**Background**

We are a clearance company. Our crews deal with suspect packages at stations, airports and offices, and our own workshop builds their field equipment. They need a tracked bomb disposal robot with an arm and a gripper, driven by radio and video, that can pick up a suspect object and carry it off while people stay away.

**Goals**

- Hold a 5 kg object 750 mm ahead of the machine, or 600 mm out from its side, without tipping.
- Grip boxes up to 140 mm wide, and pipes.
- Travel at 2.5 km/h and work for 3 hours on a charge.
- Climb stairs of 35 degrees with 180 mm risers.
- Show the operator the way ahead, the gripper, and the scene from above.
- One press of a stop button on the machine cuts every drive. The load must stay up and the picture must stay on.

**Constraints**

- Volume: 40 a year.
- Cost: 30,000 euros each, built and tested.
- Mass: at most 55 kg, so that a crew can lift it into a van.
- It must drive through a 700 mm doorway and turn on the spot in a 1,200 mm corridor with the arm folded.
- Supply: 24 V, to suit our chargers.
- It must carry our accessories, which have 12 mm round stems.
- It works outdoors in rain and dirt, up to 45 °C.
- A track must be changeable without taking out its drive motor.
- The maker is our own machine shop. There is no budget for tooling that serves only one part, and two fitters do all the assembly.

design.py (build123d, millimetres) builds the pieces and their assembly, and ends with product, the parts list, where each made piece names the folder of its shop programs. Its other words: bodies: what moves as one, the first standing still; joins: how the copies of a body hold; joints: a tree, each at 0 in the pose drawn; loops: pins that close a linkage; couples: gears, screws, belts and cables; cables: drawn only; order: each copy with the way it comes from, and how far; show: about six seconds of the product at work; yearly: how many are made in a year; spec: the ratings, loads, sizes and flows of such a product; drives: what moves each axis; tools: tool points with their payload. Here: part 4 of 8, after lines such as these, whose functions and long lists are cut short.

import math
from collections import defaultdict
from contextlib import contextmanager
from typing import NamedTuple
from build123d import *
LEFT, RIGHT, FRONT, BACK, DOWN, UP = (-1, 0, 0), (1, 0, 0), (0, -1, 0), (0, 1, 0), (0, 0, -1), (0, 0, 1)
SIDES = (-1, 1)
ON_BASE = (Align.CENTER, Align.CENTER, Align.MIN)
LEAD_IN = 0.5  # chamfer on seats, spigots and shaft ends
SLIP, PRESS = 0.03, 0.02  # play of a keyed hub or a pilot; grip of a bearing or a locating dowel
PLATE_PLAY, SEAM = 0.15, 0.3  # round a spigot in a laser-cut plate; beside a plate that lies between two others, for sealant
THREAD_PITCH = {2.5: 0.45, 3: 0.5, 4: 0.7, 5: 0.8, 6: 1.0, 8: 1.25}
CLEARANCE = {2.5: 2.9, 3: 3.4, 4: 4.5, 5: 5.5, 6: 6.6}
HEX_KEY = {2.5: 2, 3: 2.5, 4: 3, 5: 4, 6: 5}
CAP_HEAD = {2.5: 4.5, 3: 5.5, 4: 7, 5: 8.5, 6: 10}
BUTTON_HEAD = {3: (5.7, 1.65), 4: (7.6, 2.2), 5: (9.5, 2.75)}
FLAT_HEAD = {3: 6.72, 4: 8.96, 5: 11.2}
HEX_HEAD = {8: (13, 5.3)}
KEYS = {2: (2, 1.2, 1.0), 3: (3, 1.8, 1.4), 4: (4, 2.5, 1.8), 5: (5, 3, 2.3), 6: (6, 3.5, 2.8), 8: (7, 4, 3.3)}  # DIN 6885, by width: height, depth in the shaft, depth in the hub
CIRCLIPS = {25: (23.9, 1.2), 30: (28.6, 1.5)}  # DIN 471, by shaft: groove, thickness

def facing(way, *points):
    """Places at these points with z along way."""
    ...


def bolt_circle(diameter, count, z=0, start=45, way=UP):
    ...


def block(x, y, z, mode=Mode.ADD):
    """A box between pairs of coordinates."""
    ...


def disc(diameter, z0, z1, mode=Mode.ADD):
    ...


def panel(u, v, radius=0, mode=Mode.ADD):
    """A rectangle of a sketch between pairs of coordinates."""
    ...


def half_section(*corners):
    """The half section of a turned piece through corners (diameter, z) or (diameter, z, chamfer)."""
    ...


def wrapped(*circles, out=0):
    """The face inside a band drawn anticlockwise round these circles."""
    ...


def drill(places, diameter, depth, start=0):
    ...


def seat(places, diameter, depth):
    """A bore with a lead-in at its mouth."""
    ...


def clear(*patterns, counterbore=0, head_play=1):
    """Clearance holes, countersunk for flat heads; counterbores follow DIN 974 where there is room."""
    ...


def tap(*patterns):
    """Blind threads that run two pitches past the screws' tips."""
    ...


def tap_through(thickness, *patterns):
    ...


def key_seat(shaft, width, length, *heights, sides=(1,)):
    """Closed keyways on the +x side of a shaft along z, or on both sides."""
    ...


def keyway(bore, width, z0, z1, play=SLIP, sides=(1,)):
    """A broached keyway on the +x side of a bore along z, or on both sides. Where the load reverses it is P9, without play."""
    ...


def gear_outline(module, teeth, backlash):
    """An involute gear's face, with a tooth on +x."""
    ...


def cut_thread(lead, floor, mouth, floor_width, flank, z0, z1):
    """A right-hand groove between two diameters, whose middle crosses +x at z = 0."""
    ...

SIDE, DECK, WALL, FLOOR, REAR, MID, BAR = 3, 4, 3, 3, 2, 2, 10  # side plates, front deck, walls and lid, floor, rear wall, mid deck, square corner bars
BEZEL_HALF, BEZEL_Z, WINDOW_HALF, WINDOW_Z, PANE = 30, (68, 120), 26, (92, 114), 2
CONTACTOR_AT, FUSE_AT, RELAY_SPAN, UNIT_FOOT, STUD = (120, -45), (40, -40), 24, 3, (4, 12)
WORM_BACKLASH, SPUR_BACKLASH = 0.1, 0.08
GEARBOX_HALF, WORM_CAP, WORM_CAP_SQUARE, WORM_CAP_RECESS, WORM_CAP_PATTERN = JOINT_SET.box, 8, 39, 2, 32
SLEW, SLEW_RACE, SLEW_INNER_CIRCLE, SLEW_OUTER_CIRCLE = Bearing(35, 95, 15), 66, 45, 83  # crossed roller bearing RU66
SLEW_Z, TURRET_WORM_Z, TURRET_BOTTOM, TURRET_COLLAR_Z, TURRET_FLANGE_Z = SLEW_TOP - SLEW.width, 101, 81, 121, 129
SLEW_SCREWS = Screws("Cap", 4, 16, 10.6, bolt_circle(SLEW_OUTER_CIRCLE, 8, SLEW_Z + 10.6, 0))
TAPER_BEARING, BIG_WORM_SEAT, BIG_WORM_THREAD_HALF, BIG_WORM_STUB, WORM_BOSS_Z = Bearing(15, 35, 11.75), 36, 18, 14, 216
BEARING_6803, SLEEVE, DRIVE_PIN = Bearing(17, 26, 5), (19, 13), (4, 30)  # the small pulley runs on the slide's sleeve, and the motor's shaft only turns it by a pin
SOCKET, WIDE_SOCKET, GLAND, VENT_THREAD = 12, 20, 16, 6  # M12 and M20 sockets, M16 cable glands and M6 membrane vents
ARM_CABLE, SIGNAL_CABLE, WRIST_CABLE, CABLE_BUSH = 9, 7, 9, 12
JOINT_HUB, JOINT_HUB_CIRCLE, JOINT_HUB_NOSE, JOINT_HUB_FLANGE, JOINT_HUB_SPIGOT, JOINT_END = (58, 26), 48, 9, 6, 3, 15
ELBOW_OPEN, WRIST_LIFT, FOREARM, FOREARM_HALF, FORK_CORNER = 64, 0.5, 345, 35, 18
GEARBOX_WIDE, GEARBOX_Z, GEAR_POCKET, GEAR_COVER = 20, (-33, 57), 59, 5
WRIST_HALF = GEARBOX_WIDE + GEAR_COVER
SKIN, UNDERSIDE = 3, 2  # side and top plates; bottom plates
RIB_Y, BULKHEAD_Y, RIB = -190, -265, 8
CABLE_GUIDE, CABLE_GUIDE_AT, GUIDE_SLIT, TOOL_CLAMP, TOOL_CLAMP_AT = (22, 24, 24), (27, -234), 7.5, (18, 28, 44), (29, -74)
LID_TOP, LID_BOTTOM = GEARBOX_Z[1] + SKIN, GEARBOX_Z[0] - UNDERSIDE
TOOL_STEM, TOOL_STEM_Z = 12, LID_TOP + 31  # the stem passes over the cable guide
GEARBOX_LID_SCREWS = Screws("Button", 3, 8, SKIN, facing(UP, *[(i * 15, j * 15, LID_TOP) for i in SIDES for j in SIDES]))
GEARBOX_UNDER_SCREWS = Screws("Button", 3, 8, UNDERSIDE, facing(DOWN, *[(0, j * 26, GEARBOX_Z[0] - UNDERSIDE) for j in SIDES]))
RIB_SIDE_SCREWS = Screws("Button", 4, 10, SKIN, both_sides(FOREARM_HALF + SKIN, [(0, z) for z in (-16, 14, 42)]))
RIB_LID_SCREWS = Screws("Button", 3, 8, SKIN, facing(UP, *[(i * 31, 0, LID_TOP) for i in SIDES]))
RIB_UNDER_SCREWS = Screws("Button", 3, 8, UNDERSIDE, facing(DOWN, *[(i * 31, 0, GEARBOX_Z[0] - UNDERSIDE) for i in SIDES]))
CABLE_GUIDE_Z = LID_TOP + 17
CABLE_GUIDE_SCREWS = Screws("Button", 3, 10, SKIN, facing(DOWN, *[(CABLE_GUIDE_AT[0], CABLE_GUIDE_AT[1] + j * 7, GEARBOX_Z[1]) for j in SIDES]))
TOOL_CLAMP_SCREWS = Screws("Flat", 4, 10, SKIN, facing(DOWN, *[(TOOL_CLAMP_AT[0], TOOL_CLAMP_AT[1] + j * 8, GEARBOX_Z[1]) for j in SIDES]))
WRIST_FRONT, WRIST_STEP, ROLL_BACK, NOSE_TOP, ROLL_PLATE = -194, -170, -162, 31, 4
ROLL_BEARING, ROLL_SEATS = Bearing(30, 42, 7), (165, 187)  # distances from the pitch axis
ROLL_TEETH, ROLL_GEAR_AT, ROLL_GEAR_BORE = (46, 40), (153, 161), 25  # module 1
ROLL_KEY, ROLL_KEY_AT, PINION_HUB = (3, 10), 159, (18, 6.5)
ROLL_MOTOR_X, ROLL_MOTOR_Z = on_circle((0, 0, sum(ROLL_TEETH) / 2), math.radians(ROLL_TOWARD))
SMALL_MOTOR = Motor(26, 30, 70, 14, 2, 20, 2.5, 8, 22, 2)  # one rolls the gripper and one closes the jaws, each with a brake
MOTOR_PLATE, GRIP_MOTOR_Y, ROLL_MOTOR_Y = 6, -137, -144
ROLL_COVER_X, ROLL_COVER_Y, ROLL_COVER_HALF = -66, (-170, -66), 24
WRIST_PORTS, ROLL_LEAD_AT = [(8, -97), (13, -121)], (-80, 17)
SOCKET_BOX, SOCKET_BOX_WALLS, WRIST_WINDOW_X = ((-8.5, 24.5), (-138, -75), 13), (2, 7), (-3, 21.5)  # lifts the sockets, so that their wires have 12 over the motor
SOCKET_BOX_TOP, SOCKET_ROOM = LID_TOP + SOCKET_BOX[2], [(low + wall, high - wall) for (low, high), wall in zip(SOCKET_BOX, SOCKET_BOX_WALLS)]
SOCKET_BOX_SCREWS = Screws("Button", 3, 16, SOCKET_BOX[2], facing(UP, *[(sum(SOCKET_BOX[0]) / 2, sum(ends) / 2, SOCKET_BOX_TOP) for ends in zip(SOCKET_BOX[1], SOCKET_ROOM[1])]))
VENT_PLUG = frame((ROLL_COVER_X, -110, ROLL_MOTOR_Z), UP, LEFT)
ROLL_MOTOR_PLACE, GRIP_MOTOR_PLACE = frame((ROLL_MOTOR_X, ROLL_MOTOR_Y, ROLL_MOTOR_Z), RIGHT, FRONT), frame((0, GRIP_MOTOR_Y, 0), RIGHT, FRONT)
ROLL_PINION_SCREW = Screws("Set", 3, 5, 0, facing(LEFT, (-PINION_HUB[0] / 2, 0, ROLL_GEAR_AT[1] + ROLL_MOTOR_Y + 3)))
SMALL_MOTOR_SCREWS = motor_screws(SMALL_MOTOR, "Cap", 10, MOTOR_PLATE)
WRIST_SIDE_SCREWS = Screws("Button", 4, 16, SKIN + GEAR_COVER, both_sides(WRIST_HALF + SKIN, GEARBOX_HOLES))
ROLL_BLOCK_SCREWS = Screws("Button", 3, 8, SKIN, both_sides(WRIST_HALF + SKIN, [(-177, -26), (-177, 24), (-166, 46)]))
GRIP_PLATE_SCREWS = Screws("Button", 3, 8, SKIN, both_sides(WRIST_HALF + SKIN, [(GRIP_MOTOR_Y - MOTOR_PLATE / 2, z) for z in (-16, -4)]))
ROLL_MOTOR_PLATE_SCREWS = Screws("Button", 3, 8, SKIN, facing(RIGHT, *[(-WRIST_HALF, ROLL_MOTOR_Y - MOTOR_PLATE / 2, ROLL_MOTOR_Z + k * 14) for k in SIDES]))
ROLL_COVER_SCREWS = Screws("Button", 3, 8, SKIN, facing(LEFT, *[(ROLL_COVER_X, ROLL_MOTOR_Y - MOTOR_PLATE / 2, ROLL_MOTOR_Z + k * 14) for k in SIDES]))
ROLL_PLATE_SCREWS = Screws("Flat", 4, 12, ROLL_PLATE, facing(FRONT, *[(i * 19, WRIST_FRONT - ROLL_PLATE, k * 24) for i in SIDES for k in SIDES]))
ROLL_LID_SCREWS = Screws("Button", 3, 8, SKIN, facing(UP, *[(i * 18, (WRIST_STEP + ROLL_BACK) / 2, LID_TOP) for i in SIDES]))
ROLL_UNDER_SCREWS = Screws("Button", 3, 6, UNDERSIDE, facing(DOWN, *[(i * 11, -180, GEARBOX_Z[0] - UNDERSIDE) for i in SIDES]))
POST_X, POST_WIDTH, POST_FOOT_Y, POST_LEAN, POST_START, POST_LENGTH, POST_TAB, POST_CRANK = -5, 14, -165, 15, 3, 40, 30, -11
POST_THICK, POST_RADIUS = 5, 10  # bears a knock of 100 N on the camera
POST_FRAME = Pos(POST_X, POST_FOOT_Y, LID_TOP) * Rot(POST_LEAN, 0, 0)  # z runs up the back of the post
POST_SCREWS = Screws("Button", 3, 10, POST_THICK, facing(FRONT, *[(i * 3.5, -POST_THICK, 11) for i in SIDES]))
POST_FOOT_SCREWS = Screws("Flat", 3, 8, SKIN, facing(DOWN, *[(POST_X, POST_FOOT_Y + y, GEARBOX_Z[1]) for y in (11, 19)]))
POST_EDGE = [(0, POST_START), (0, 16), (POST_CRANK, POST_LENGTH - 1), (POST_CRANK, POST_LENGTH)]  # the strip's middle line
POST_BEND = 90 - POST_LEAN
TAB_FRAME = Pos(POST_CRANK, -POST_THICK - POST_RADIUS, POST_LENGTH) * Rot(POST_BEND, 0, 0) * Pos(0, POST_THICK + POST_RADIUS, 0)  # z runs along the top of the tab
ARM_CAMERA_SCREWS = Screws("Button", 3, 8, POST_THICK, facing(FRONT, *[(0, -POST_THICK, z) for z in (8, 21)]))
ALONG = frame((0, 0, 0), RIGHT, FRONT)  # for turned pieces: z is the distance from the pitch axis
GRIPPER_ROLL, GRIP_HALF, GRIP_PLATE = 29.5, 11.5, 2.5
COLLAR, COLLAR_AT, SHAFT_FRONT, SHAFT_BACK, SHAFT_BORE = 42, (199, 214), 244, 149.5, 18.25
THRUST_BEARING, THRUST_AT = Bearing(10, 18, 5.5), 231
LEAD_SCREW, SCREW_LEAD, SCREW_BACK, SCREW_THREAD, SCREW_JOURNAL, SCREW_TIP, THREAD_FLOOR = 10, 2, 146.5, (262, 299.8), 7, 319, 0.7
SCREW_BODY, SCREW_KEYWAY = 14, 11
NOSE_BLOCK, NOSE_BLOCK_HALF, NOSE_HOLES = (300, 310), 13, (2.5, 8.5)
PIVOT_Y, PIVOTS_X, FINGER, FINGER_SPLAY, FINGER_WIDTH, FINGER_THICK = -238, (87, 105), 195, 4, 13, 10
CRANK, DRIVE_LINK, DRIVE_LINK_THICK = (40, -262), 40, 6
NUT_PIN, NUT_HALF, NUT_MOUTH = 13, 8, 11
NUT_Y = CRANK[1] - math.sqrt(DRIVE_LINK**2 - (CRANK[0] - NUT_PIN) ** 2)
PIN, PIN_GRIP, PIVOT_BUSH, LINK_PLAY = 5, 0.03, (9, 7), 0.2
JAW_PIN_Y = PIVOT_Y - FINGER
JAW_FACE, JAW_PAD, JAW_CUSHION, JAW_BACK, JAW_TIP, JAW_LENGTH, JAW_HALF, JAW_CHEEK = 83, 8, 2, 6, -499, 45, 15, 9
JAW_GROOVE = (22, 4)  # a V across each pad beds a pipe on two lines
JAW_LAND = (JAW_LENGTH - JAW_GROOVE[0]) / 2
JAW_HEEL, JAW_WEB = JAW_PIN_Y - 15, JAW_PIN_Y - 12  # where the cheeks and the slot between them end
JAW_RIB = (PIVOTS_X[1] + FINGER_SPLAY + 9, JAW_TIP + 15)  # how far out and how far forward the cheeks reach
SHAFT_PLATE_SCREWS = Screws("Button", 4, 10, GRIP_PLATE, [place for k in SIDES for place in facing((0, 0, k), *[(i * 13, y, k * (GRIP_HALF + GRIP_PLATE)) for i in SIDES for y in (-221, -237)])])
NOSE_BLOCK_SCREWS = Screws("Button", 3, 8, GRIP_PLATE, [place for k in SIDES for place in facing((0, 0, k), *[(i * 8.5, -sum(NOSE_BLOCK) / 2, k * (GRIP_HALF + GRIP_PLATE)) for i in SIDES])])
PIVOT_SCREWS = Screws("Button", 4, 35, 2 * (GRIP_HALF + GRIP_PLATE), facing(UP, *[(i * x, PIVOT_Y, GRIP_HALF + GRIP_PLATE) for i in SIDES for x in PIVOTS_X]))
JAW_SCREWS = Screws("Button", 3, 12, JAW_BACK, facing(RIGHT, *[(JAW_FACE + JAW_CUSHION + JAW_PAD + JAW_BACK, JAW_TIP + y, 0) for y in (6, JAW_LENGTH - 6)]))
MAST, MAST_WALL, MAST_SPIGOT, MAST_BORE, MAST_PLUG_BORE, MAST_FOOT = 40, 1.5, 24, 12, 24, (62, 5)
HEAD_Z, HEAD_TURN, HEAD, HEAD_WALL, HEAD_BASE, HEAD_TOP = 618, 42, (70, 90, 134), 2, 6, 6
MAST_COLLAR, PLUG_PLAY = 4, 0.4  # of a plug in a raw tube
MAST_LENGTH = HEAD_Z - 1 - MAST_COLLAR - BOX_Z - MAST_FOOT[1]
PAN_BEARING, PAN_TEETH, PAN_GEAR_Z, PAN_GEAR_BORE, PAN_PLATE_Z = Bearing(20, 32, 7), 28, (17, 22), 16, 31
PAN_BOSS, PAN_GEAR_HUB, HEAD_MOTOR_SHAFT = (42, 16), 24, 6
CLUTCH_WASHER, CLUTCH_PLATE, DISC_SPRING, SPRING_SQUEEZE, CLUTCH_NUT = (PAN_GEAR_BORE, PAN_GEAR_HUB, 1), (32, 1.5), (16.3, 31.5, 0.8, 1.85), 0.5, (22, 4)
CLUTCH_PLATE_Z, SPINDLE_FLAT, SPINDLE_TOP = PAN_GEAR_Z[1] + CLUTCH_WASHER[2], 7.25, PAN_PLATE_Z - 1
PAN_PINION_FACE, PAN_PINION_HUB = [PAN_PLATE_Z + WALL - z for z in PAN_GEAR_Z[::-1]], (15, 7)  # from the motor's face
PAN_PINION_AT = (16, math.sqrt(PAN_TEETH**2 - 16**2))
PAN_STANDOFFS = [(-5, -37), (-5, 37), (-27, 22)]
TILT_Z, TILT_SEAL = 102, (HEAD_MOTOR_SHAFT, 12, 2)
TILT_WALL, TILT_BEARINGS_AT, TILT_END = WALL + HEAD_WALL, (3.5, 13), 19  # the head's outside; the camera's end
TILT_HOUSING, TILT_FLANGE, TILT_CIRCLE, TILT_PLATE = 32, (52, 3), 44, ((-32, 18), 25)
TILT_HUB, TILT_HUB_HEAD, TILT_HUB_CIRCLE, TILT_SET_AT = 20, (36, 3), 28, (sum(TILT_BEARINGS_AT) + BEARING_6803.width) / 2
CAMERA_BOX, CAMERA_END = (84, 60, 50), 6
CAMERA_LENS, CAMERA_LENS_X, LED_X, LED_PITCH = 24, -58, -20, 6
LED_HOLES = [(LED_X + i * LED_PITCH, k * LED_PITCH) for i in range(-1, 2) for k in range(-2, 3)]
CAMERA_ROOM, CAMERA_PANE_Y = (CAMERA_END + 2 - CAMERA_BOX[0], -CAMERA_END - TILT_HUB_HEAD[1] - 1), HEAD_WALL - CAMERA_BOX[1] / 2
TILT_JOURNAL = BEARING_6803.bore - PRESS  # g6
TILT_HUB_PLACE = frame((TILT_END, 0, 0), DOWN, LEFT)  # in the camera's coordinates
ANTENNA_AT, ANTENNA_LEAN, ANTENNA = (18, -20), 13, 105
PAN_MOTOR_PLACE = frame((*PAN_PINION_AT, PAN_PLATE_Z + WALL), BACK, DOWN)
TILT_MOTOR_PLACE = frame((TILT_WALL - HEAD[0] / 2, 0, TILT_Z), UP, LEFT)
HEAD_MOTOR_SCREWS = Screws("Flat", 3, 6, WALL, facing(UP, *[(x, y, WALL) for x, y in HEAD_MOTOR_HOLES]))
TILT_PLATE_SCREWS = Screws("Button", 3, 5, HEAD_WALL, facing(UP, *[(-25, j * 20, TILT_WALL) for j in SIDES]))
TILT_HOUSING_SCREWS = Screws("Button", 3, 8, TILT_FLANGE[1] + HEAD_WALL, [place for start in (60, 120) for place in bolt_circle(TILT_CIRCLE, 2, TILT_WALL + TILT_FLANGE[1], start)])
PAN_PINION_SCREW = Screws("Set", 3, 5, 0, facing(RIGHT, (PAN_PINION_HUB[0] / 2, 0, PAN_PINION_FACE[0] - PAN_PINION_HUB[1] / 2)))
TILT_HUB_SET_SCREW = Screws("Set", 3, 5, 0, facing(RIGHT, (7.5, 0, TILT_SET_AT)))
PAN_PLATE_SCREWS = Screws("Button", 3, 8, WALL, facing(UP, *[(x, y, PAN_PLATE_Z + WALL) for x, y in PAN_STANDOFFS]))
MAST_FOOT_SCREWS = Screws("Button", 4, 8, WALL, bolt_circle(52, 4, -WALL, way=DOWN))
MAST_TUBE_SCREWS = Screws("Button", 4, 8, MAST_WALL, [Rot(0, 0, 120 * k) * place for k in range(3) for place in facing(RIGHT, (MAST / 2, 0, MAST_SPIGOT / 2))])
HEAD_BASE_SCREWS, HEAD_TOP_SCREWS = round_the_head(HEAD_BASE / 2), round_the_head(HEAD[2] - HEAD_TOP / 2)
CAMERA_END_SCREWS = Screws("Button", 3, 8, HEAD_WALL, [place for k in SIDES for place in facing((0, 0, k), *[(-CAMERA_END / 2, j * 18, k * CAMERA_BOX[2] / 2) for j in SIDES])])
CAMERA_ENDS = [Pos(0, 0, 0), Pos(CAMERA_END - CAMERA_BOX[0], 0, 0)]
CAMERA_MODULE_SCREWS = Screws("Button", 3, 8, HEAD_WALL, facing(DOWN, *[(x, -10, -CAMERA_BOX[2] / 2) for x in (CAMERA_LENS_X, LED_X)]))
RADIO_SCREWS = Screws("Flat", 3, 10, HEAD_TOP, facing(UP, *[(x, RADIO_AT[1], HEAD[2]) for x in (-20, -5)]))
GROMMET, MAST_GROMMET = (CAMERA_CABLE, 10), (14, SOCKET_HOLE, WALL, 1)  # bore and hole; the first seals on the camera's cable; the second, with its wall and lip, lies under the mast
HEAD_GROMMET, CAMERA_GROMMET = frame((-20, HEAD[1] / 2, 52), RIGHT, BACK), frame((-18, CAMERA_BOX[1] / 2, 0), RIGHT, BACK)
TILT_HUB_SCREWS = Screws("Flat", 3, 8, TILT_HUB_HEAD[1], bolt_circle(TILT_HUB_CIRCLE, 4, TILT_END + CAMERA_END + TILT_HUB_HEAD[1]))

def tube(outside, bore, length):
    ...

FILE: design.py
def make_forearm_bulkhead():
    """Pocketed on its inner face."""
    with BuildPart() as wall:
        block((-FOREARM_HALF, FOREARM_HALF), (-RIB / 2, RIB / 2), GEARBOX_Z)
        with BuildSketch(Plane.XZ.offset(-RIB / 2)):
            panel((12 - FOREARM_HALF, FOREARM_HALF - 12), (GEARBOX_Z[0] + SKIN, GEARBOX_Z[1] - SKIN), 6)
        extrude(amount=RIB - UNDERSIDE, mode=Mode.SUBTRACT)
        tap(RIB_SIDE_SCREWS, RIB_LID_SCREWS, RIB_UNDER_SCREWS)
    return wall.part


def make_forearm_rib():
    """An arch over the boards and cables."""
    with BuildPart() as rib:
        block((-FOREARM_HALF, FOREARM_HALF), (-RIB / 2, RIB / 2), GEARBOX_Z)
        with BuildSketch(Plane.XZ):
            panel((RIB - FOREARM_HALF, FOREARM_HALF - RIB), (GEARBOX_Z[0] - RIB, GEARBOX_Z[1] - RIB), 3)
        extrude(amount=RIB / 2, both=True, mode=Mode.SUBTRACT)
        tap_through(RIB, RIB_SIDE_SCREWS)
        tap(RIB_LID_SCREWS, RIB_UNDER_SCREWS)
    return rib.part


def make_cable_guide():
    """The wrist cable is pressed in through a slit in its side."""
    with BuildPart() as guide:
        with BuildSketch(Plane.XZ.offset(-CABLE_GUIDE_AT[1])):
            with Locations((CABLE_GUIDE_AT[0], LID_TOP + CABLE_GUIDE[2] / 2)):
                RectangleRounded(CABLE_GUIDE[0], CABLE_GUIDE[2], 3)
            with Locations((CABLE_GUIDE_AT[0], CABLE_GUIDE_Z)):
                Circle(WRIST_CABLE / 2 + 0.5, mode=Mode.SUBTRACT)
                Rectangle(CABLE_GUIDE[0], GUIDE_SLIT, align=(Align.MAX, Align.CENTER), mode=Mode.SUBTRACT)
        extrude(amount=CABLE_GUIDE[1] / 2, both=True)
        tap(CABLE_GUIDE_SCREWS)
    return guide.part


def make_tool_clamp():
    """Takes the 12 mm stem of an accessory under a wing screw."""
    width, length, height = TOOL_CLAMP
    with BuildPart() as clamp:
        with BuildSketch(Plane.XZ.offset(-TOOL_CLAMP_AT[1])):
            with Locations((TOOL_CLAMP_AT[0], LID_TOP + height / 2)):
                RectangleRounded(width, height, 2)
            with Locations((TOOL_CLAMP_AT[0], TOOL_STEM_Z)):
                Circle(TOOL_STEM / 2 + 0.1, mode=Mode.SUBTRACT)
        extrude(amount=length / 2, both=True)
        drill(facing(UP, (*TOOL_CLAMP_AT, LID_TOP + height)), 6, LID_TOP + height - TOOL_STEM_Z)
        tap(TOOL_CLAMP_SCREWS)
    return clamp.part


# ======================================================================== pieces: wrist
def wrist_side(x):
    with BuildSketch(Plane.YZ.offset(x)) as outline:
        panel((WRIST_STEP, GEARBOX_HALF), (LID_BOTTOM, LID_TOP))
        panel((WRIST_FRONT, WRIST_STEP), (LID_BOTTOM, NOSE_TOP))
        Circle(JOINT_HUB[1] / 2 + 1, mode=Mode.SUBTRACT)
    extrude(outline.sketch, amount=SKIN)
    clear(WRIST_SIDE_SCREWS, ROLL_BLOCK_SCREWS, GRIP_PLATE_SCREWS)


def make_right_wrist_side():
    with BuildPart() as side:
        wrist_side(WRIST_HALF)
    return side.part


def make_left_wrist_side():
    """The roll pinion and its motor's lead pass through it."""
    with BuildPart() as side:
        wrist_side(-WRIST_HALF - SKIN)
        with BuildSketch(Plane.YZ.offset(-WRIST_HALF)):
            panel((-ROLL_GEAR_AT[1] - 1, 1 - ROLL_GEAR_AT[0]), (ROLL_MOTOR_Z - 18, ROLL_MOTOR_Z + 18), 1.5)
            with Locations((ROLL_LEAD_AT[0], ROLL_MOTOR_Z)):
                SlotOverall(24, 8, rotation=90)
        extrude(amount=-SKIN, mode=Mode.SUBTRACT)
        clear(ROLL_MOTOR_PLATE_SCREWS)
    return side.part


def make_wrist_lid():
    with BuildPart() as lid:
        with BuildSketch(Plane.XY.offset(GEARBOX_Z[1])):
            panel((SEAM - WRIST_HALF, WRIST_HALF - SEAM), (WRIST_STEP, GEARBOX_HALF))
            panel(WRIST_WINDOW_X, SOCKET_ROOM[1], 3, Mode.SUBTRACT)
        extrude(amount=SKIN)
        clear(GEARBOX_LID_SCREWS, ROLL_LID_SCREWS, POST_FOOT_SCREWS)
        tap_through(SKIN, SOCKET_BOX_SCREWS)
    return lid.part


def make_socket_box():
    """Stands over the window in the wrist's lid, with the sockets of the wrist cable and the arm camera."""
    with BuildPart() as box:
        with BuildSketch(Plane.XY.offset(LID_TOP)):
            panel(*SOCKET_BOX[:2], 3)
        extrude(amount=SOCKET_BOX[2])
        with BuildSketch(Plane.XY.offset(LID_TOP)):
            panel(*SOCKET_ROOM, 4.1)
        extrude(amount=SOCKET_BOX[2] - SKIN, mode=Mode.SUBTRACT)
        for (x, y), thread in zip(WRIST_PORTS, (WIDE_SOCKET, SOCKET)):
            drill(facing(UP, (x, y, SOCKET_BOX_TOP)), thread + 0.25, SKIN)
        clear(SOCKET_BOX_SCREWS)
    return box.part


def make_wrist_underside():
    with BuildPart() as plate:
        block((SEAM - WRIST_HALF, WRIST_HALF - SEAM), (WRIST_FRONT, GEARBOX_HALF), (LID_BOTTOM, GEARBOX_Z[0]))
        clear(GEARBOX_UNDER_SCREWS, ROLL_UNDER_SCREWS)
    return plate.part


def make_roll_block():
    """The wrist's nose, with both roll bearings in one bore."""
    front = facing(FRONT, (0, WRIST_FRONT, 0))
    with BuildPart() as nose:
        block((-WRIST_HALF, WRIST_HALF), (WRIST_FRONT, ROLL_BACK), (GEARBOX_Z[0], NOSE_TOP))
        block((-WRIST_HALF, WRIST_HALF), (WRIST_STEP, ROLL_BACK), (NOSE_TOP, GEARBOX_Z[1]))
        seat(front, ROLL_BEARING.seat, -WRIST_FRONT - ROLL_SEATS[0])
        drill(front, ROLL_BEARING.outside - 3, ROLL_BACK - WRIST_FRONT)
        tap(ROLL_BLOCK_SCREWS, ROLL_PLATE_SCREWS, ROLL_LID_SCREWS, ROLL_UNDER_SCREWS)
    return nose.part


def make_roll_plate():
    with BuildPart() as plate:
        with BuildSketch(Plane.XZ.offset(-WRIST_FRONT)):
            panel((-WRIST_HALF - SKIN, WRIST_HALF + SKIN), (LID_BOTTOM, NOSE_TOP), 1)
            Circle(ROLL_BEARING.outside / 2 - 1.5, mode=Mode.SUBTRACT)
        extrude(amount=ROLL_PLATE)
        clear(ROLL_PLATE_SCREWS)
    return plate.part


def make_roll_spacer():
    """Between the outer rings of the roll bearings."""
    return tube(ROLL_BEARING.outside - 0.1, ROLL_BEARING.outside - 4, ROLL_SEATS[1] - ROLL_SEATS[0] - ROLL_BEARING.width)


def make_roll_shaft():
    """Hollow for the gripper's screw; the gripper's plates lie on its flats."""
    journal, gear_seat, shoulder = ROLL_BEARING.bore, ROLL_GEAR_BORE - SLIP, ROLL_BEARING.bore + 3
    groove, clip = CIRCLIPS[ROLL_GEAR_BORE]
    clip_at, thrust = ROLL_GEAR_AT[0] - clip - 0.1, THRUST_AT + THRUST_BEARING.width
    with BuildPart() as shaft:
        revolve(half_section((SHAFT_BORE, SHAFT_BACK, LEAD_IN), (gear_seat, SHAFT_BACK, LEAD_IN), (gear_seat, clip_at), (groove, clip_at), (groove, ROLL_GEAR_AT[0]), (gear_seat, ROLL_GEAR_AT[0]),
                             (gear_seat, ROLL_SEATS[0]), (journal, ROLL_SEATS[0], LEAD_IN), (journal, -WRIST_FRONT), (shoulder, -WRIST_FRONT), (shoulder, COLLAR_AT[0]), (COLLAR, COLLAR_AT[0], 1),
                             (COLLAR, SHAFT_FRONT, 1), (LEAD_SCREW + 0.2, SHAFT_FRONT), (LEAD_SCREW + 0.2, thrust), (SHAFT_BORE, thrust)), Axis.Z)
        for side in SIDES:
            block((-COLLAR, COLLAR), (side * GRIP_HALF, side * COLLAR), (COLLAR_AT[1], SHAFT_FRONT), Mode.SUBTRACT)
        key_seat(ROLL_GEAR_BORE, *ROLL_KEY, ROLL_KEY_AT)
        tap_through(2 * GRIP_HALF, SHAFT_PLATE_SCREWS.at(ALONG.inverse()))
    return shaft.part


def spur_gear(teeth, face, hub, hub_span, bore):
    """Module 1, with a tooth on +x and a plain hub beside it."""
    extrude(Pos(0, 0, face[0]) * gear_outline(1, teeth, SPUR_BACKLASH), amount=face[1] - face[0], dir=UP)
    disc(hub, *hub_span)
    low, top = min(face[0], hub_span[0]), max(face[1], hub_span[1])
    seat(facing(UP, (0, 0, top)) + facing(DOWN, (0, 0, low)), bore, top - low)


def make_roll_gear():
    with BuildPart() as gear:
        spur_gear(ROLL_TEETH[0], ROLL_GEAR_AT, ROLL_BEARING.bore + 3, (ROLL_GEAR_AT[1], ROLL_SEATS[0]), ROLL_GEAR_BORE)
        keyway(ROLL_GEAR_BORE, ROLL_KEY[0], ROLL_GEAR_AT[0], ROLL_SEATS[0])
    return gear.part


def make_roll_pinion():
    """z is the distance from the motor's face."""
    low, top = [z + ROLL_MOTOR_Y for z in ROLL_GEAR_AT]
    with BuildPart() as pinion:
        spur_gear(ROLL_TEETH[1], (low, top), PINION_HUB[0], (top, top + PINION_HUB[1]), SMALL_MOTOR.shaft + SLIP)
        keyway(SMALL_MOTOR.shaft, SMALL_MOTOR.key, low, top + PINION_HUB[1])
        drill(ROLL_PINION_SCREW.places, 3, PINION_HUB[0] / 2)
    return pinion.part


def motor_plate(x, z, motor, *patterns):
    with BuildPart() as plate:
        block(x, (motor.position.Y - MOTOR_PLATE, motor.position.Y), z)
        drill([motor * Pos(0, 0, MOTOR_PLATE)], SMALL_MOTOR.pilot + SLIP, MOTOR_PLATE)
        clear(SMALL_MOTOR_SCREWS.at(motor))
        tap(*patterns)
    return plate.part


def make_grip_motor_plate():
    return motor_plate((-WRIST_HALF, WRIST_HALF), (-20, 20), GRIP_MOTOR_PLACE, GRIP_PLATE_SCREWS)


def make_roll_motor_plate():
    return motor_plate((ROLL_COVER_X + SKIN, -WRIST_HALF - SKIN), (ROLL_MOTOR_Z - 20, ROLL_MOTOR_Z + 20), ROLL_MOTOR_PLACE, ROLL_MOTOR_PLATE_SCREWS, ROLL_COVER_SCREWS)


def make_roll_cover():
    wall = Plane((-WRIST_HALF - SKIN, 0, ROLL_MOTOR_Z), x_dir=BACK, z_dir=RIGHT)
    depth = wall.origin.X - ROLL_COVER_X
    with BuildPart() as cover:
        with BuildSketch(wall):
            panel(ROLL_COVER_Y, (-ROLL_COVER_HALF, ROLL_COVER_HALF), 4)
        extrude(amount=-depth)
        chamfer(cover.faces().sort_by(Axis.X)[0].edges(), 1)
        with BuildSketch(wall):
            panel((ROLL_COVER_Y[0] + 2, ROLL_COVER_Y[1] - 2), (2 - ROLL_COVER_HALF, ROLL_COVER_HALF - 2), 7.5)
        extrude(amount=SKIN - depth, mode=Mode.SUBTRACT)
        clear(ROLL_COVER_SCREWS)
        drill([VENT_PLUG], CLEARANCE[VENT_THREAD], SKIN)
    return cover.part


def make_post_foot():
    """A wedge on the wrist's lid that sets the lean of the camera post."""
    crest, back = [(POST_FRAME * Pos(0, y, 16)).position for y in (0, 10)]
    heel = POST_FOOT_Y + 24
    with BuildPart() as foot:
        with BuildSketch(Plane.YZ.offset(POST_X)):
            Polygon((POST_FOOT_Y, LID_TOP), (heel, LID_TOP), (heel, LID_TOP + 10), (back.Y, back.Z), (crest.Y, crest.Z), align=None)
        extrude(amount=POST_WIDTH / 2, both=True)
        tap(POST_FOOT_SCREWS, POST_SCREWS.at(POST_FRAME))
    return foot.part


def make_camera_post():
    """A cranked and bent strip: z runs up its back."""
    bend = Axis((0, -POST_THICK - POST_RADIUS, POST_LENGTH), RIGHT)
    with BuildPart() as post:
        with BuildSketch(Plane.XZ):
            Polygon(*[(x + POST_WIDTH / 2, z) for x, z in POST_EDGE], *[(x - POST_WIDTH / 2, z) for x, z in POST_EDGE[::-1]], align=None)
        extrude(amount=POST_THICK)
        revolve(post.faces().sort_by(Axis.Z)[-1], bend, POST_BEND)
        with Locations(TAB_FRAME * Pos(0, -POST_THICK / 2, 0)):
            Box(POST_WIDTH, POST_THICK, POST_TAB, align=ON_BASE)
        clear(POST_SCREWS, ARM_CAMERA_SCREWS.at(TAB_FRAME))
    return post.part


# ======================================================================== pieces: gripper; those of the right finger, turned over, serve the left
def make_gripper_plate():
    tip = -NOSE_BLOCK[1]
    half = [(30, -COLLAR_AT[1]), (PIVOTS_X[1] + 9, PIVOT_Y + 9), (PIVOTS_X[1] + 9, PIVOT_Y - 9), (48, PIVOT_Y - 14), (NOSE_BLOCK_HALF + 2, tip + 20), (NOSE_BLOCK_HALF + 2, tip)]
    with BuildPart() as plate:
        with BuildSketch(Plane.XY.offset(GRIP_HALF)) as outline:
            Polygon(*half[::-1], *[(-x, y) for x, y in half], align=None)
            fillet(outline.vertices(), 4)
        extrude(amount=GRIP_PLATE)
        clear(SHAFT_PLATE_SCREWS, NOSE_BLOCK_SCREWS, PIVOT_SCREWS)
    return plate.part


def make_nose_block():
    with BuildPart() as nose:
        block((-NOSE_BLOCK_HALF, NOSE_BLOCK_HALF), [-y for y in NOSE_BLOCK], (-GRIP_HALF, GRIP_HALF))
        drill(facing(FRONT, (0, -NOSE_BLOCK[1], 0)), SCREW_JOURNAL, NOSE_BLOCK[1] - NOSE_BLOCK[0])
        drill(facing(FRONT, *[(0, -NOSE_BLOCK[1], side * NOSE_HOLES[1]) for side in SIDES]), NOSE_HOLES[0], NOSE_BLOCK[1] - NOSE_BLOCK[0])
        tap(NOSE_BLOCK_SCREWS)
    return nose.part


def make_lead_screw():
    """Tr10 x 2; the motor's keyed shaft enters its rear end, and a nut on its tip takes the opening force."""
    body, neck, journal, (start, end) = SCREW_BODY, 7.2, SCREW_JOURNAL - 0.05, SCREW_THREAD
    shoulder = NOSE_BLOCK[1] + LINK_PLAY
    with BuildPart() as screw:
        revolve(half_section((0, start), (LEAD_SCREW, start, 0.7), (LEAD_SCREW, end, 0.7), (0, end)), Axis.Z)
        cut_thread(SCREW_LEAD, LEAD_SCREW - 2.5, LEAD_SCREW + 0.2, THREAD_FLOOR, 15, start, end)
        revolve(half_section((0, SCREW_BACK), (body, SCREW_BACK, LEAD_IN), (body, THRUST_AT), (LEAD_SCREW, THRUST_AT), (LEAD_SCREW, start - 5), (neck, start - 5), (neck, start), (0, start)), Axis.Z)
        revolve(half_section((0, end), (journal, end), (journal, shoulder), (3.9, shoulder), (3.9, shoulder + 2), (5, shoulder + 2), (5, SCREW_TIP, LEAD_IN), (0, SCREW_TIP)), Axis.Z)
        seat(facing(DOWN, (0, 0, SCREW_BACK)), SMALL_MOTOR.shaft + SLIP, 15)
        keyway(SMALL_MOTOR.shaft, SMALL_MOTOR.key, SCREW_BACK, SCREW_BACK + SCREW_KEYWAY)
    return screw.part


def make_gripper_nut():
    """Its thread runs along z and is countersunk at both ends, and its ears carry the links' pins."""
    with BuildPart() as nut:
        Box(2 * NUT_HALF, 2 * NUT_HALF, 2 * NUT_HALF)
        with BuildSketch(Plane.XZ) as ears:
            SlotCenterToCenter(2 * NUT_PIN, 10)
            Rectangle(2 * NUT_HALF, 2 * NUT_HALF)
            fillet([corner for corner in ears.vertices() if abs(corner.X) < NUT_PIN - 1 and abs(corner.Y) < NUT_HALF - 1], 2.6)
        extrude(ears.sketch, amount=FINGER_THICK / 2, both=True)
        drill(facing(BACK, *[(side * NUT_PIN, FINGER_THICK / 2, 0) for side in SIDES]), PIN + SLIP, FINGER_THICK)
        bore, sink = LEAD_SCREW - 2, (NUT_MOUTH - LEAD_SCREW + 2) / 2
        revolve(half_section((0, -NUT_HALF), (NUT_MOUTH, -NUT_HALF), (bore, sink - NUT_HALF), (bore, NUT_HALF - sink), (NUT_MOUTH, NUT_HALF), (0, NUT_HALF)), Axis.Z, mode=Mode.SUBTRACT)
        cut_thread(SCREW_LEAD, LEAD_SCREW + 0.5, LEAD_SCREW - 2.2, THREAD_FLOOR, 15, -NUT_HALF, NUT_HALF)
    return nut.part


def finger_link(x, crank):
    pivot, pin, radius = (x, PIVOT_Y), (x + FINGER_SPLAY, JAW_PIN_Y), FINGER_WIDTH / 2
    with BuildPart() as link:
        with BuildSketch() as outline:
            add(wrapped((*pivot, radius + 1), (*pin, radius - 0.5)))
            if crank:
                add(wrapped((*pivot, radius + 1), (*CRANK, radius - 0.5)))
                fillet(outline.vertices().sort_by_distance((x - radius, PIVOT_Y - 2 * radius))[0], 12)
        extrude(amount=FINGER_THICK / 2, both=True)
        drill(facing(UP, (*pivot, FINGER_THICK / 2)), PIVOT_BUSH[1], FINGER_THICK)
        drill(facing(UP, *[(*at, FINGER_THICK / 2) for at in ((pin, CRANK) if crank else (pin,))]), PIN + SLIP, FINGER_THICK)
    return link.part


def make_finger():
    """A bell crank: the nut's link works its short arm."""
    return finger_link(PIVOTS_X[0], crank=True)


def make_parallel_link():
    return finger_link(PIVOTS_X[1], crank=False)


def make_drive_link():
    with BuildPart() as link:
        with BuildSketch():
            add(wrapped((NUT_PIN, NUT_Y, 4.5), (*CRANK, 4.5)))
        extrude(amount=DRIVE_LINK_THICK)
        drill(facing(UP, (NUT_PIN, NUT_Y, DRIVE_LINK_THICK), (*CRANK, DRIVE_LINK_THICK)), PIN - PIN_GRIP, DRIVE_LINK_THICK)
    return link.part


def make_pivot_bush():
    """Two, nose to nose, carry a finger between the plates."""
    (outside, journal), shoulder = PIVOT_BUSH, FINGER_THICK / 2 + LINK_PLAY
    with BuildPart() as bush:
        revolve(half_section((4.2, 0), (journal - 0.04, 0, 0.3), (journal - 0.04, shoulder), (outside, shoulder), (outside, GRIP_HALF, 0.3), (4.2, GRIP_HALF)), Axis.Z)
    return bush.part


def make_jaw():
    back, gap = JAW_FACE + JAW_PAD + JAW_CUSHION, FINGER_THICK / 2 + LINK_PLAY
    with BuildPart() as jaw:
        with BuildSketch() as cheek:
            panel((JAW_FACE + 1.5, JAW_RIB[0]), (JAW_HEEL, JAW_PIN_Y + 7), 3)
            panel((back, JAW_RIB[0]), (JAW_RIB[1], JAW_PIN_Y), 3)
            panel((back, back + JAW_BACK), (JAW_TIP, JAW_HEEL))
            fillet([cheek.vertices().sort_by_distance(corner)[0] for corner in ((back, JAW_HEEL), (back + JAW_BACK, JAW_RIB[1]))], 4.1)
        extrude(amount=JAW_CHEEK, both=True)
        block((back, back + JAW_BACK), (JAW_TIP, JAW_HEEL), (-JAW_HALF, JAW_HALF))
        block((back + JAW_BACK, JAW_RIB[0]), (JAW_TIP, JAW_PIN_Y), (-gap, gap), Mode.SUBTRACT)
        with BuildSketch(Plane.YZ.offset(JAW_FACE)):
            panel((JAW_WEB, JAW_PIN_Y + 20), (-gap, gap), 4.1)
        extrude(amount=JAW_RIB[0] - JAW_FACE, mode=Mode.SUBTRACT)
        drill(facing(UP, *[(x + FINGER_SPLAY, JAW_PIN_Y, JAW_CHEEK) for x in PIVOTS_X]), PIN - PIN_GRIP, 2 * JAW_CHEEK)
        clear(JAW_SCREWS)
    return jaw.part


def make_jaw_pad():
    face, middle, (width, depth) = JAW_FACE + JAW_CUSHION, JAW_TIP + JAW_LENGTH / 2, JAW_GROOVE
    with BuildPart() as pad:
        with BuildSketch() as outline:
            panel((face, face + JAW_PAD), (JAW_TIP, JAW_TIP + JAW_LENGTH))
            Polygon((face, middle - width / 2), (face + depth, middle), (face, middle + width / 2), align=None, mode=Mode.SUBTRACT)
            fillet(outline.vertices().sort_by_distance((face + depth, middle))[0], 6)
        extrude(amount=JAW_HALF, both=True)
        tap_through(JAW_PAD, JAW_SCREWS)
    return pad.part


def make_jaw_cushion():
    """Bonded to the pad on each side of its groove."""
    with BuildPart() as cushion:
        block((JAW_FACE, JAW_FACE + JAW_CUSHION), (0, JAW_LAND), (-JAW_HALF, JAW_HALF))
    return cushion.part


# ======================================================================== pieces: camera mast
MAST_INSIDE = MAST - 2 * MAST_WALL - PLUG_PLAY
MAST_PLUG_WALL = (MAST - MAST_PLUG_BORE) / 2


def make_mast_foot():
    outside, thick = MAST_FOOT
    with BuildPart() as foot:
        revolve(half_section((MAST_PLUG_BORE, 0, LEAD_IN), (outside, 0, LEAD_IN), (outside, thick, 1), (MAST_INSIDE, thick), (MAST_INSIDE, thick + MAST_SPIGOT, 1), (MAST_PLUG_BORE, thick + MAST_SPIGOT, LEAD_IN)), Axis.Z)
        tap_through(thick, MAST_FOOT_SCREWS)
        tap_through(MAST_PLUG_WALL, MAST_TUBE_SCREWS.at(Pos(0, 0, thick)))
    return foot.part


def make_mast_tube():
    with BuildPart() as pipe:
        disc(MAST, 0, MAST_LENGTH)
        disc(MAST - 2 * MAST_WALL, 0, MAST_LENGTH, Mode.SUBTRACT)
        drill(MAST_TUBE_SCREWS.at(Location(), Pos(0, 0, MAST_LENGTH - MAST_SPIGOT)).places, CLEARANCE[4], 2 * MAST_WALL)
    return pipe.part


def make_pan_spindle():
    """Plugs the top of the mast; the head turns on it, and the cables pass through it. Its top is threaded M16 x 1 for the clutch's nut."""
    collar, journal, seat_d = -1 - MAST_COLLAR, 2 * PAN_BEARING.width, PAN_GEAR_BORE - SLIP
    with BuildPart() as spindle:
        revolve(half_section((MAST_BORE, collar - 2), (MAST_PLUG_BORE, collar - 2), (MAST_PLUG_BORE, collar - MAST_SPIGOT, LEAD_IN), (MAST_INSIDE, collar - MAST_SPIGOT, 1), (MAST_INSIDE, collar), (MAST, collar), (MAST, -1, LEAD_IN), (23, -1), (23, 0), (PAN_BEARING.bore, 0),
                             (PAN_BEARING.bore, journal, 0.3), (seat_d, journal), (seat_d, SPINDLE_TOP, LEAD_IN), (MAST_BORE, SPINDLE_TOP, LEAD_IN)), Axis.Z)
        block((SPINDLE_FLAT, seat_d), (-seat_d, seat_d), (CLUTCH_PLATE_Z - 0.5, SPINDLE_TOP), Mode.SUBTRACT)
        tap_through(MAST_PLUG_WALL, MAST_TUBE_SCREWS.at(Pos(0, 0, collar - MAST_SPIGOT)))
    return spindle.part


def make_pan_gear():
    """Stands still in its clutch, and the pinion walks round it."""
    with BuildPart() as gear:
        spur_gear(PAN_TEETH, PAN_GEAR_Z, PAN_GEAR_HUB, (2 * PAN_BEARING.width + CLUTCH_WASHER[2], PAN_GEAR_Z[0]), PAN_GEAR_BORE)
    return gear.part


def make_clutch_plate():
    """Lies on the spindle's flat, so that a slipping gear doesn't turn spring and nut."""
    bore = PAN_GEAR_BORE / 2 + 0.1
    with BuildPart() as plate:
        with BuildSketch() as hole:
            Circle(bore)
            panel((SPINDLE_FLAT + 0.1, 2 * bore), (-bore, bore), mode=Mode.SUBTRACT)
        disc(CLUTCH_PLATE[0], 0, CLUTCH_PLATE[1])
        extrude(hole.sketch, amount=CLUTCH_PLATE[1], mode=Mode.SUBTRACT)
    return plate.part


def make_pan_pinion():
    """z is the distance from the motor's face."""
    hub, length = PAN_PINION_HUB
    with BuildPart() as pinion:
        spur_gear(PAN_TEETH, PAN_PINION_FACE, hub, (PAN_PINION_FACE[0] - length, PAN_PINION_FACE[0]), HEAD_MOTOR_SHAFT + SLIP)
        drill(PAN_PINION_SCREW.places, 3, hub / 2)
    return pinion.part

def make_head_tube():
    width, depth, height = HEAD
    with BuildPart() as shell:
        with BuildSketch():
            Rectangle(width, depth)
            Rectangle(width - 2 * HEAD_WALL, depth - 2 * HEAD_WALL, mode=Mode.SUBTRACT)
        extrude(amount=height)
        drill([TILT_MOTOR_PLACE * Pos(0, 0, TILT_WALL)], TILT_HOUSING, HEAD_WALL)
        drill([HEAD_GROMMET], GROMMET[1], HEAD_WALL)
        clear(HEAD_BASE_SCREWS, HEAD_TOP_SCREWS, TILT_PLATE_SCREWS.at(TILT_MOTOR_PLACE), TILT_HOUSING_SCREWS.at(TILT_MOTOR_PLACE))
    return shell.part


def head_plug(z0, z1):
    with BuildSketch(Plane.XY.offset(z0)) as plug:
        RectangleRounded(HEAD[0] - 2 * HEAD_WALL - PLUG_PLAY, HEAD[1] - 2 * HEAD_WALL - PLUG_PLAY, 1)
    extrude(plug.sketch, amount=z1 - z0)


def make_head_base():
    with BuildPart() as base:
        head_plug(0, HEAD_BASE)
        disc(PAN_BOSS[0], HEAD_BASE, PAN_BOSS[1])
        seat(facing(DOWN, (0, 0, 0)), PAN_BEARING.seat, 2 * PAN_BEARING.width)
        disc(PAN_BEARING.outside - 3, 0, PAN_BOSS[1], Mode.SUBTRACT)
        tap(HEAD_BASE_SCREWS)
        drill(facing(UP, *[(x, y, HEAD_BASE) for x, y in PAN_STANDOFFS]), 3, HEAD_BASE)
    return base.part


def make_head_top():
    with BuildPart() as top:
        head_plug(HEAD[2] - HEAD_TOP, HEAD[2])
        drill(facing(UP, (*ANTENNA_AT, HEAD[2])), 8, HEAD_TOP)
        tap(HEAD_TOP_SCREWS)
        clear(RADIO_SCREWS)
    return top.part


def make_pan_plate():
    """Carries the pan motor."""
    with BuildPart() as plate:
        with BuildSketch(Plane.XY.offset(PAN_PLATE_Z)):
            RectangleRounded(HEAD[0] - 2 * HEAD_WALL - 2, HEAD[1] - 2 * HEAD_WALL - 2, 3)
            with Locations(PAN_PINION_AT):
                Circle(5.5, mode=Mode.SUBTRACT)
            panel((-24, 1), (-7, 7), 5, Mode.SUBTRACT)
        extrude(amount=WALL)
        clear(PAN_PLATE_SCREWS, HEAD_MOTOR_SCREWS.at(PAN_MOTOR_PLACE))
    return plate.part


def make_tilt_plate():
    """Carries the tilt motor and its seal inside the head's wall, and takes the screws of the bearing housing."""
    with BuildPart() as plate:
        with BuildSketch():
            panel(TILT_PLATE[0], (-TILT_PLATE[1], TILT_PLATE[1]), 3)
        extrude(amount=WALL)
        disc(TILT_SEAL[1], 0, WALL, Mode.SUBTRACT)
        clear(HEAD_MOTOR_SCREWS)
        tap_through(WALL, TILT_PLATE_SCREWS, TILT_HOUSING_SCREWS)
    return plate.part


def make_tilt_housing():
    """Two bearings on either side of a rib."""
    (flange, thick), (inner, outer), seat_d = TILT_FLANGE, TILT_BEARINGS_AT, BEARING_6803.light_seat
    spigot, rib, end = TILT_HOUSING - 0.2, BEARING_6803.outside - 3, outer + BEARING_6803.width
    with BuildPart() as housing:
        revolve(half_section((seat_d, WALL, LEAD_IN), (spigot, WALL, LEAD_IN), (spigot, TILT_WALL), (flange, TILT_WALL), (flange, TILT_WALL + thick, LEAD_IN), (TILT_HOUSING, TILT_WALL + thick), (TILT_HOUSING, end, LEAD_IN),
                             (seat_d, end, LEAD_IN), (seat_d, outer), (rib, outer), (rib, inner + BEARING_6803.width), (seat_d, inner + BEARING_6803.width)), Axis.Z)
        drill(facing(LEFT, (-TILT_HOUSING / 2, 0, TILT_SET_AT)), CLEARANCE[TILT_HUB_SET_SCREW.size], TILT_HOUSING / 2)
        clear(TILT_HOUSING_SCREWS)
    return housing.part


def make_tilt_hub():
    """A trunnion whose head lies inside the camera's end."""
    (head, thick), journal, start, shoulder = TILT_HUB_HEAD, TILT_JOURNAL, TILT_BEARINGS_AT[0], TILT_BEARINGS_AT[1] + BEARING_6803.width
    neck, under = TILT_HUB - SLIP, TILT_END + CAMERA_END
    with BuildPart() as hub:
        revolve(half_section((0, start), (journal, start, LEAD_IN), (journal, shoulder), (neck, shoulder), (neck, under), (head, under), (head, under + thick, 0.3), (0, under + thick)), Axis.Z)
        seat(facing(DOWN, (0, 0, start)), HEAD_MOTOR_SHAFT + SLIP, shoulder - start)
        drill(TILT_HUB_SET_SCREW.places, TILT_HUB_SET_SCREW.size, TILT_HUB_SET_SCREW.places[0].position.X, -2)
        clear(TILT_HUB_SCREWS)
    return hub.part


def make_camera_tube():
    length, depth, height = CAMERA_BOX
    with BuildPart() as shell:
        with BuildSketch(Plane.YZ):
            Rectangle(depth, height)
            Rectangle(depth - 2 * HEAD_WALL, height - 2 * HEAD_WALL, mode=Mode.SUBTRACT)
        extrude(amount=-length)
        drill(facing(FRONT, (CAMERA_LENS_X, -depth / 2, 0)), CAMERA_LENS, HEAD_WALL)
        drill(facing(FRONT, *[(x, -depth / 2, z) for x, z in LED_HOLES]), 3, HEAD_WALL)
        drill([CAMERA_GROMMET], GROMMET[1], HEAD_WALL)
        clear(CAMERA_END_SCREWS.at(*CAMERA_ENDS), CAMERA_MODULE_SCREWS)
    return shell.part


def make_camera_window():
    """Bonded behind the holes for lens and LEDs."""
    half = CAMERA_BOX[2] / 2 - 2 * HEAD_WALL
    with BuildPart() as window:
        block(CAMERA_ROOM, (CAMERA_PANE_Y, CAMERA_PANE_Y + PANE), (-half, half))
    return window.part


def camera_end():
    with BuildSketch(Plane.YZ) as plug:
        RectangleRounded(CAMERA_BOX[1] - 2 * HEAD_WALL - PLUG_PLAY, CAMERA_BOX[2] - 2 * HEAD_WALL - PLUG_PLAY, 1)
    extrude(plug.sketch, amount=-CAMERA_END)
    tap(CAMERA_END_SCREWS)


def make_camera_outer_end():
    with BuildPart() as end:
        camera_end()
    return end.part


def make_camera_inner_end():
    with BuildPart() as end:
        camera_end()
        drill(facing(RIGHT, (0, 0, 0)), TILT_HUB, CAMERA_END)
        tap_through(CAMERA_END, TILT_HUB_SCREWS.at(TILT_HUB_PLACE))
    return end.part


# ======================================================================== bought pieces: fasteners
def hexagon(across_flats, z0, z1, mode=Mode.ADD):
    with BuildSketch(Plane.XY.offset(z0)) as flats:
        RegularPolygon(across_flats / 2, 6, major_radius=False, rotation=30)
    extrude(flats.sketch, amount=z1 - z0, mode=mode)


def make_screw(kind, size, length):
    tip = 0.6 * THREAD_PITCH[size]
    with BuildPart() as screw:
        revolve(half_section((0, -length), (size, -length, tip), (size, 0), (0, 0)), Axis.Z)
        top = 0
        if kind == "Cap":
            top = size
            revolve(half_section((0, 0), (CAP_HEAD[size], 0), (CAP_HEAD[size], top, size / 10), (0, top)), Axis.Z)
        elif kind == "Button":
            head, top = BUTTON_HEAD[size]
            revolve(half_section((0, 0), (head, 0), (head, top / 5), (0.8 * head, 0.7 * top), (size, top), (0, top)), Axis.Z)
        elif kind == "Flat":
            revolve(half_section((0, 0), (FLAT_HEAD[size], 0), (0, -FLAT_HEAD[size] / 2)), Axis.Z)
        if kind == "Hex":
            hexagon(HEX_HEAD[size][0], 0, HEX_HEAD[size][1])
        else:
            hexagon({"Cap": HEX_KEY[size], "Set": size / 2}.get(kind, 0.63 * size), top - 0.4 * size, top, Mode.SUBTRACT)
    return screw.part


def make_nut(thread, across_flats, height, collar=0):
    with BuildPart() as nut:
        hexagon(across_flats, 0, height - collar)
        disc(across_flats - 0.5, 0, height)
        disc(thread, 0, height, Mode.SUBTRACT)
    return nut.part


def make_ring(bore, outside, thickness):
    with BuildPart() as ring:
        disc(outside, 0, thickness)
        disc(bore, 0, thickness, Mode.SUBTRACT)
    return ring.part


def make_dowel(diameter, length):
    with BuildPart() as dowel:
        revolve(half_section((0, 0), (diameter, 0, diameter / 10), (diameter, length, diameter / 10), (0, length)), Axis.Z)
    return dowel.part


def make_key(width, length):
    with BuildPart() as key:
        with BuildSketch():
            SlotOverall(length, width)
        extrude(amount=KEYS[width][0])
    return key.part


def make_circlip(shaft):
    groove, thickness = CIRCLIPS[shaft]
    with BuildPart() as clip:
        with BuildSketch():
            with Locations((0.7, 0)):
                Circle(groove / 2 + 2.6)
            with Locations(*[(-groove / 2 - 1.8, side * 4) for side in SIDES]):
                Circle(2.4)
                Circle(1, mode=Mode.SUBTRACT)
            Circle(groove / 2, mode=Mode.SUBTRACT)
            panel((-shaft, 0), (-1.8, 1.8), mode=Mode.SUBTRACT)
        extrude(amount=thickness)
    return clip.part


def make_stud():
    with BuildPart() as stud:
        revolve(half_section((0, 0), (STUD[0], 0), (*STUD, 0.45), (0, STUD[1])), Axis.Z)
    return stud.part


def make_wing_screw():
    with BuildPart() as screw:
        revolve(half_section((0, -16), (6, -16, 0.6), (6, 0), (13, 0), (11, 8), (0, 8)), Axis.Z)
        with BuildSketch(Plane.XZ):
            for side in SIDES:
                add(wrapped((side * 3, 4, 2.5), (side * 11, 11.5, 5.5)))
        extrude(amount=1.6, both=True)
    return screw.part


def make_hexagon_standoff():
    with BuildPart() as standoff:
        hexagon(5.5, 0, PAN_PLATE_Z - HEAD_BASE)
        disc(3, -6, 0)
        drill(facing(UP, (0, 0, PAN_PLATE_Z - HEAD_BASE)), 3, 7)
    return standoff.part


def make_disc_spring():
    """Unloaded: it is drawn into the nut by as much as this squeezes it."""
    bore, outside, thick, height = DISC_SPRING
    with BuildPart() as spring:
        revolve(half_section((outside, 0), (outside, thick), (bore, height), (bore, height - thick)), Axis.Z)
    return spring.part


# ======================================================================== bought pieces: bearings, seals and drives
def race(bearing):
    """The outside of a ball bearing's inner ring."""
    return round(bearing.bore + 0.318 * (bearing.outside - bearing.bore), 1)


def make_inner_ring(bearing):
    with BuildPart() as ring:
        revolve(half_section((bearing.bore, 0, 0.3), (race(bearing), 0), (race(bearing), bearing.width), (bearing.bore, bearing.width, 0.3)), Axis.Z)
    return ring.part


def make_outer_ring(bearing):
    """With its balls and its recessed seals."""
    inside, land, width = race(bearing) + 0.4, bearing.outside + bearing.bore - race(bearing), bearing.width
    with BuildPart() as ring:
        revolve(half_section((inside, 0.3), (land, 0.3), (land, 0), (bearing.outside, 0, 0.3), (bearing.outside, width, 0.3), (land, width), (land, width - 0.3), (inside, width - 0.3)), Axis.Z)
    return ring.part


def make_taper_cup():
    with BuildPart() as cup:
        revolve(half_section((27.2, 0), (TAPER_BEARING.outside, 0, 0.5), (TAPER_BEARING.outside, 10), (31.8, 10)), Axis.Z)
    return cup.part


def make_taper_cone():
    """With its rollers and cage."""
    bore, _, width = TAPER_BEARING
    with BuildPart() as cone:
        revolve(half_section((bore, 0.75), (21, 0.75), (21, 2), (28, 2), (31.5, 9.6), (24, 10.5), (24, width), (bore, width, 0.5)), Axis.Z)
    return cone.part


def make_thrust_washer(bore):
    """Half of a thrust ball bearing, with its share of the balls."""
    return make_ring(bore, THRUST_BEARING.outside, THRUST_BEARING.width / 2)


def make_slew_outer_ring():
    inside, middle = SLEW_RACE + 0.5, SLEW.width / 2
    with BuildPart() as ring:
        revolve(half_section((inside, 0), (SLEW.outside, 0, 0.7), (SLEW.outside, SLEW.width, 0.7), (inside, SLEW.width), (inside, middle + 4), (inside + 8, middle), (inside, middle - 4)), Axis.Z)
        screws = SLEW_SCREWS.at(Pos(0, 0, -SLEW_Z))
        clear(screws, counterbore=SLEW.width)
    return ring.part


def make_slew_inner_ring():
    """The row of crossed rollers is one ridge on this ring."""
    outside, middle = SLEW_RACE - 0.5, SLEW.width / 2
    with BuildPart() as ring:
        revolve(half_section((SLEW.bore, 0, 0.7), (outside, 0), (outside, middle - 4.2), (SLEW_RACE + 8.4, middle), (outside, middle + 4.2), (outside, SLEW.width), (SLEW.bore, SLEW.width, 0.7)), Axis.Z)
        drill(bolt_circle(SLEW_INNER_CIRCLE, 8, SLEW.width, 0), 4, SLEW.width)
    return ring.part


def make_shaft_seal(shaft, outside, width):
    """Its lip points toward z = 0."""
    lip = shaft + 0.4 * (outside - shaft)
    with BuildPart() as seal:
        revolve(half_section((outside - 1.6, 0), (outside, 0), (outside, width, 0.3), (shaft + 1.5, width), (shaft, 0.35 * width), (shaft + 1.5, 0.15 * width), (lip, 0.15 * width), (lip, 0.7 * width),
                             (outside - 1.6, 0.7 * width)), Axis.Z)
    return seal.part


def make_gear_motor(motor):
    """Gearhead, motor, and the cap over brake and encoder."""
    can, cap = motor.diameter - 1, 0.2 * motor.length - motor.length
    with BuildPart() as case:
        revolve(half_section((0, -motor.length), (motor.diameter, -motor.length, 1), (motor.diameter, cap), (can, cap), (can, -motor.gearhead), (motor.diameter, -motor.gearhead), (motor.diameter, 0, LEAD_IN),
                             (motor.pilot, 0), (motor.pilot, motor.pilot_height, 0.3), (motor.shaft + 0.1, motor.pilot_height), (motor.shaft + 0.1, -10), (0, -10)), Axis.Z)
        drill(bolt_circle(motor.bolt_circle, 4), motor.thread, 10)
    return case.part
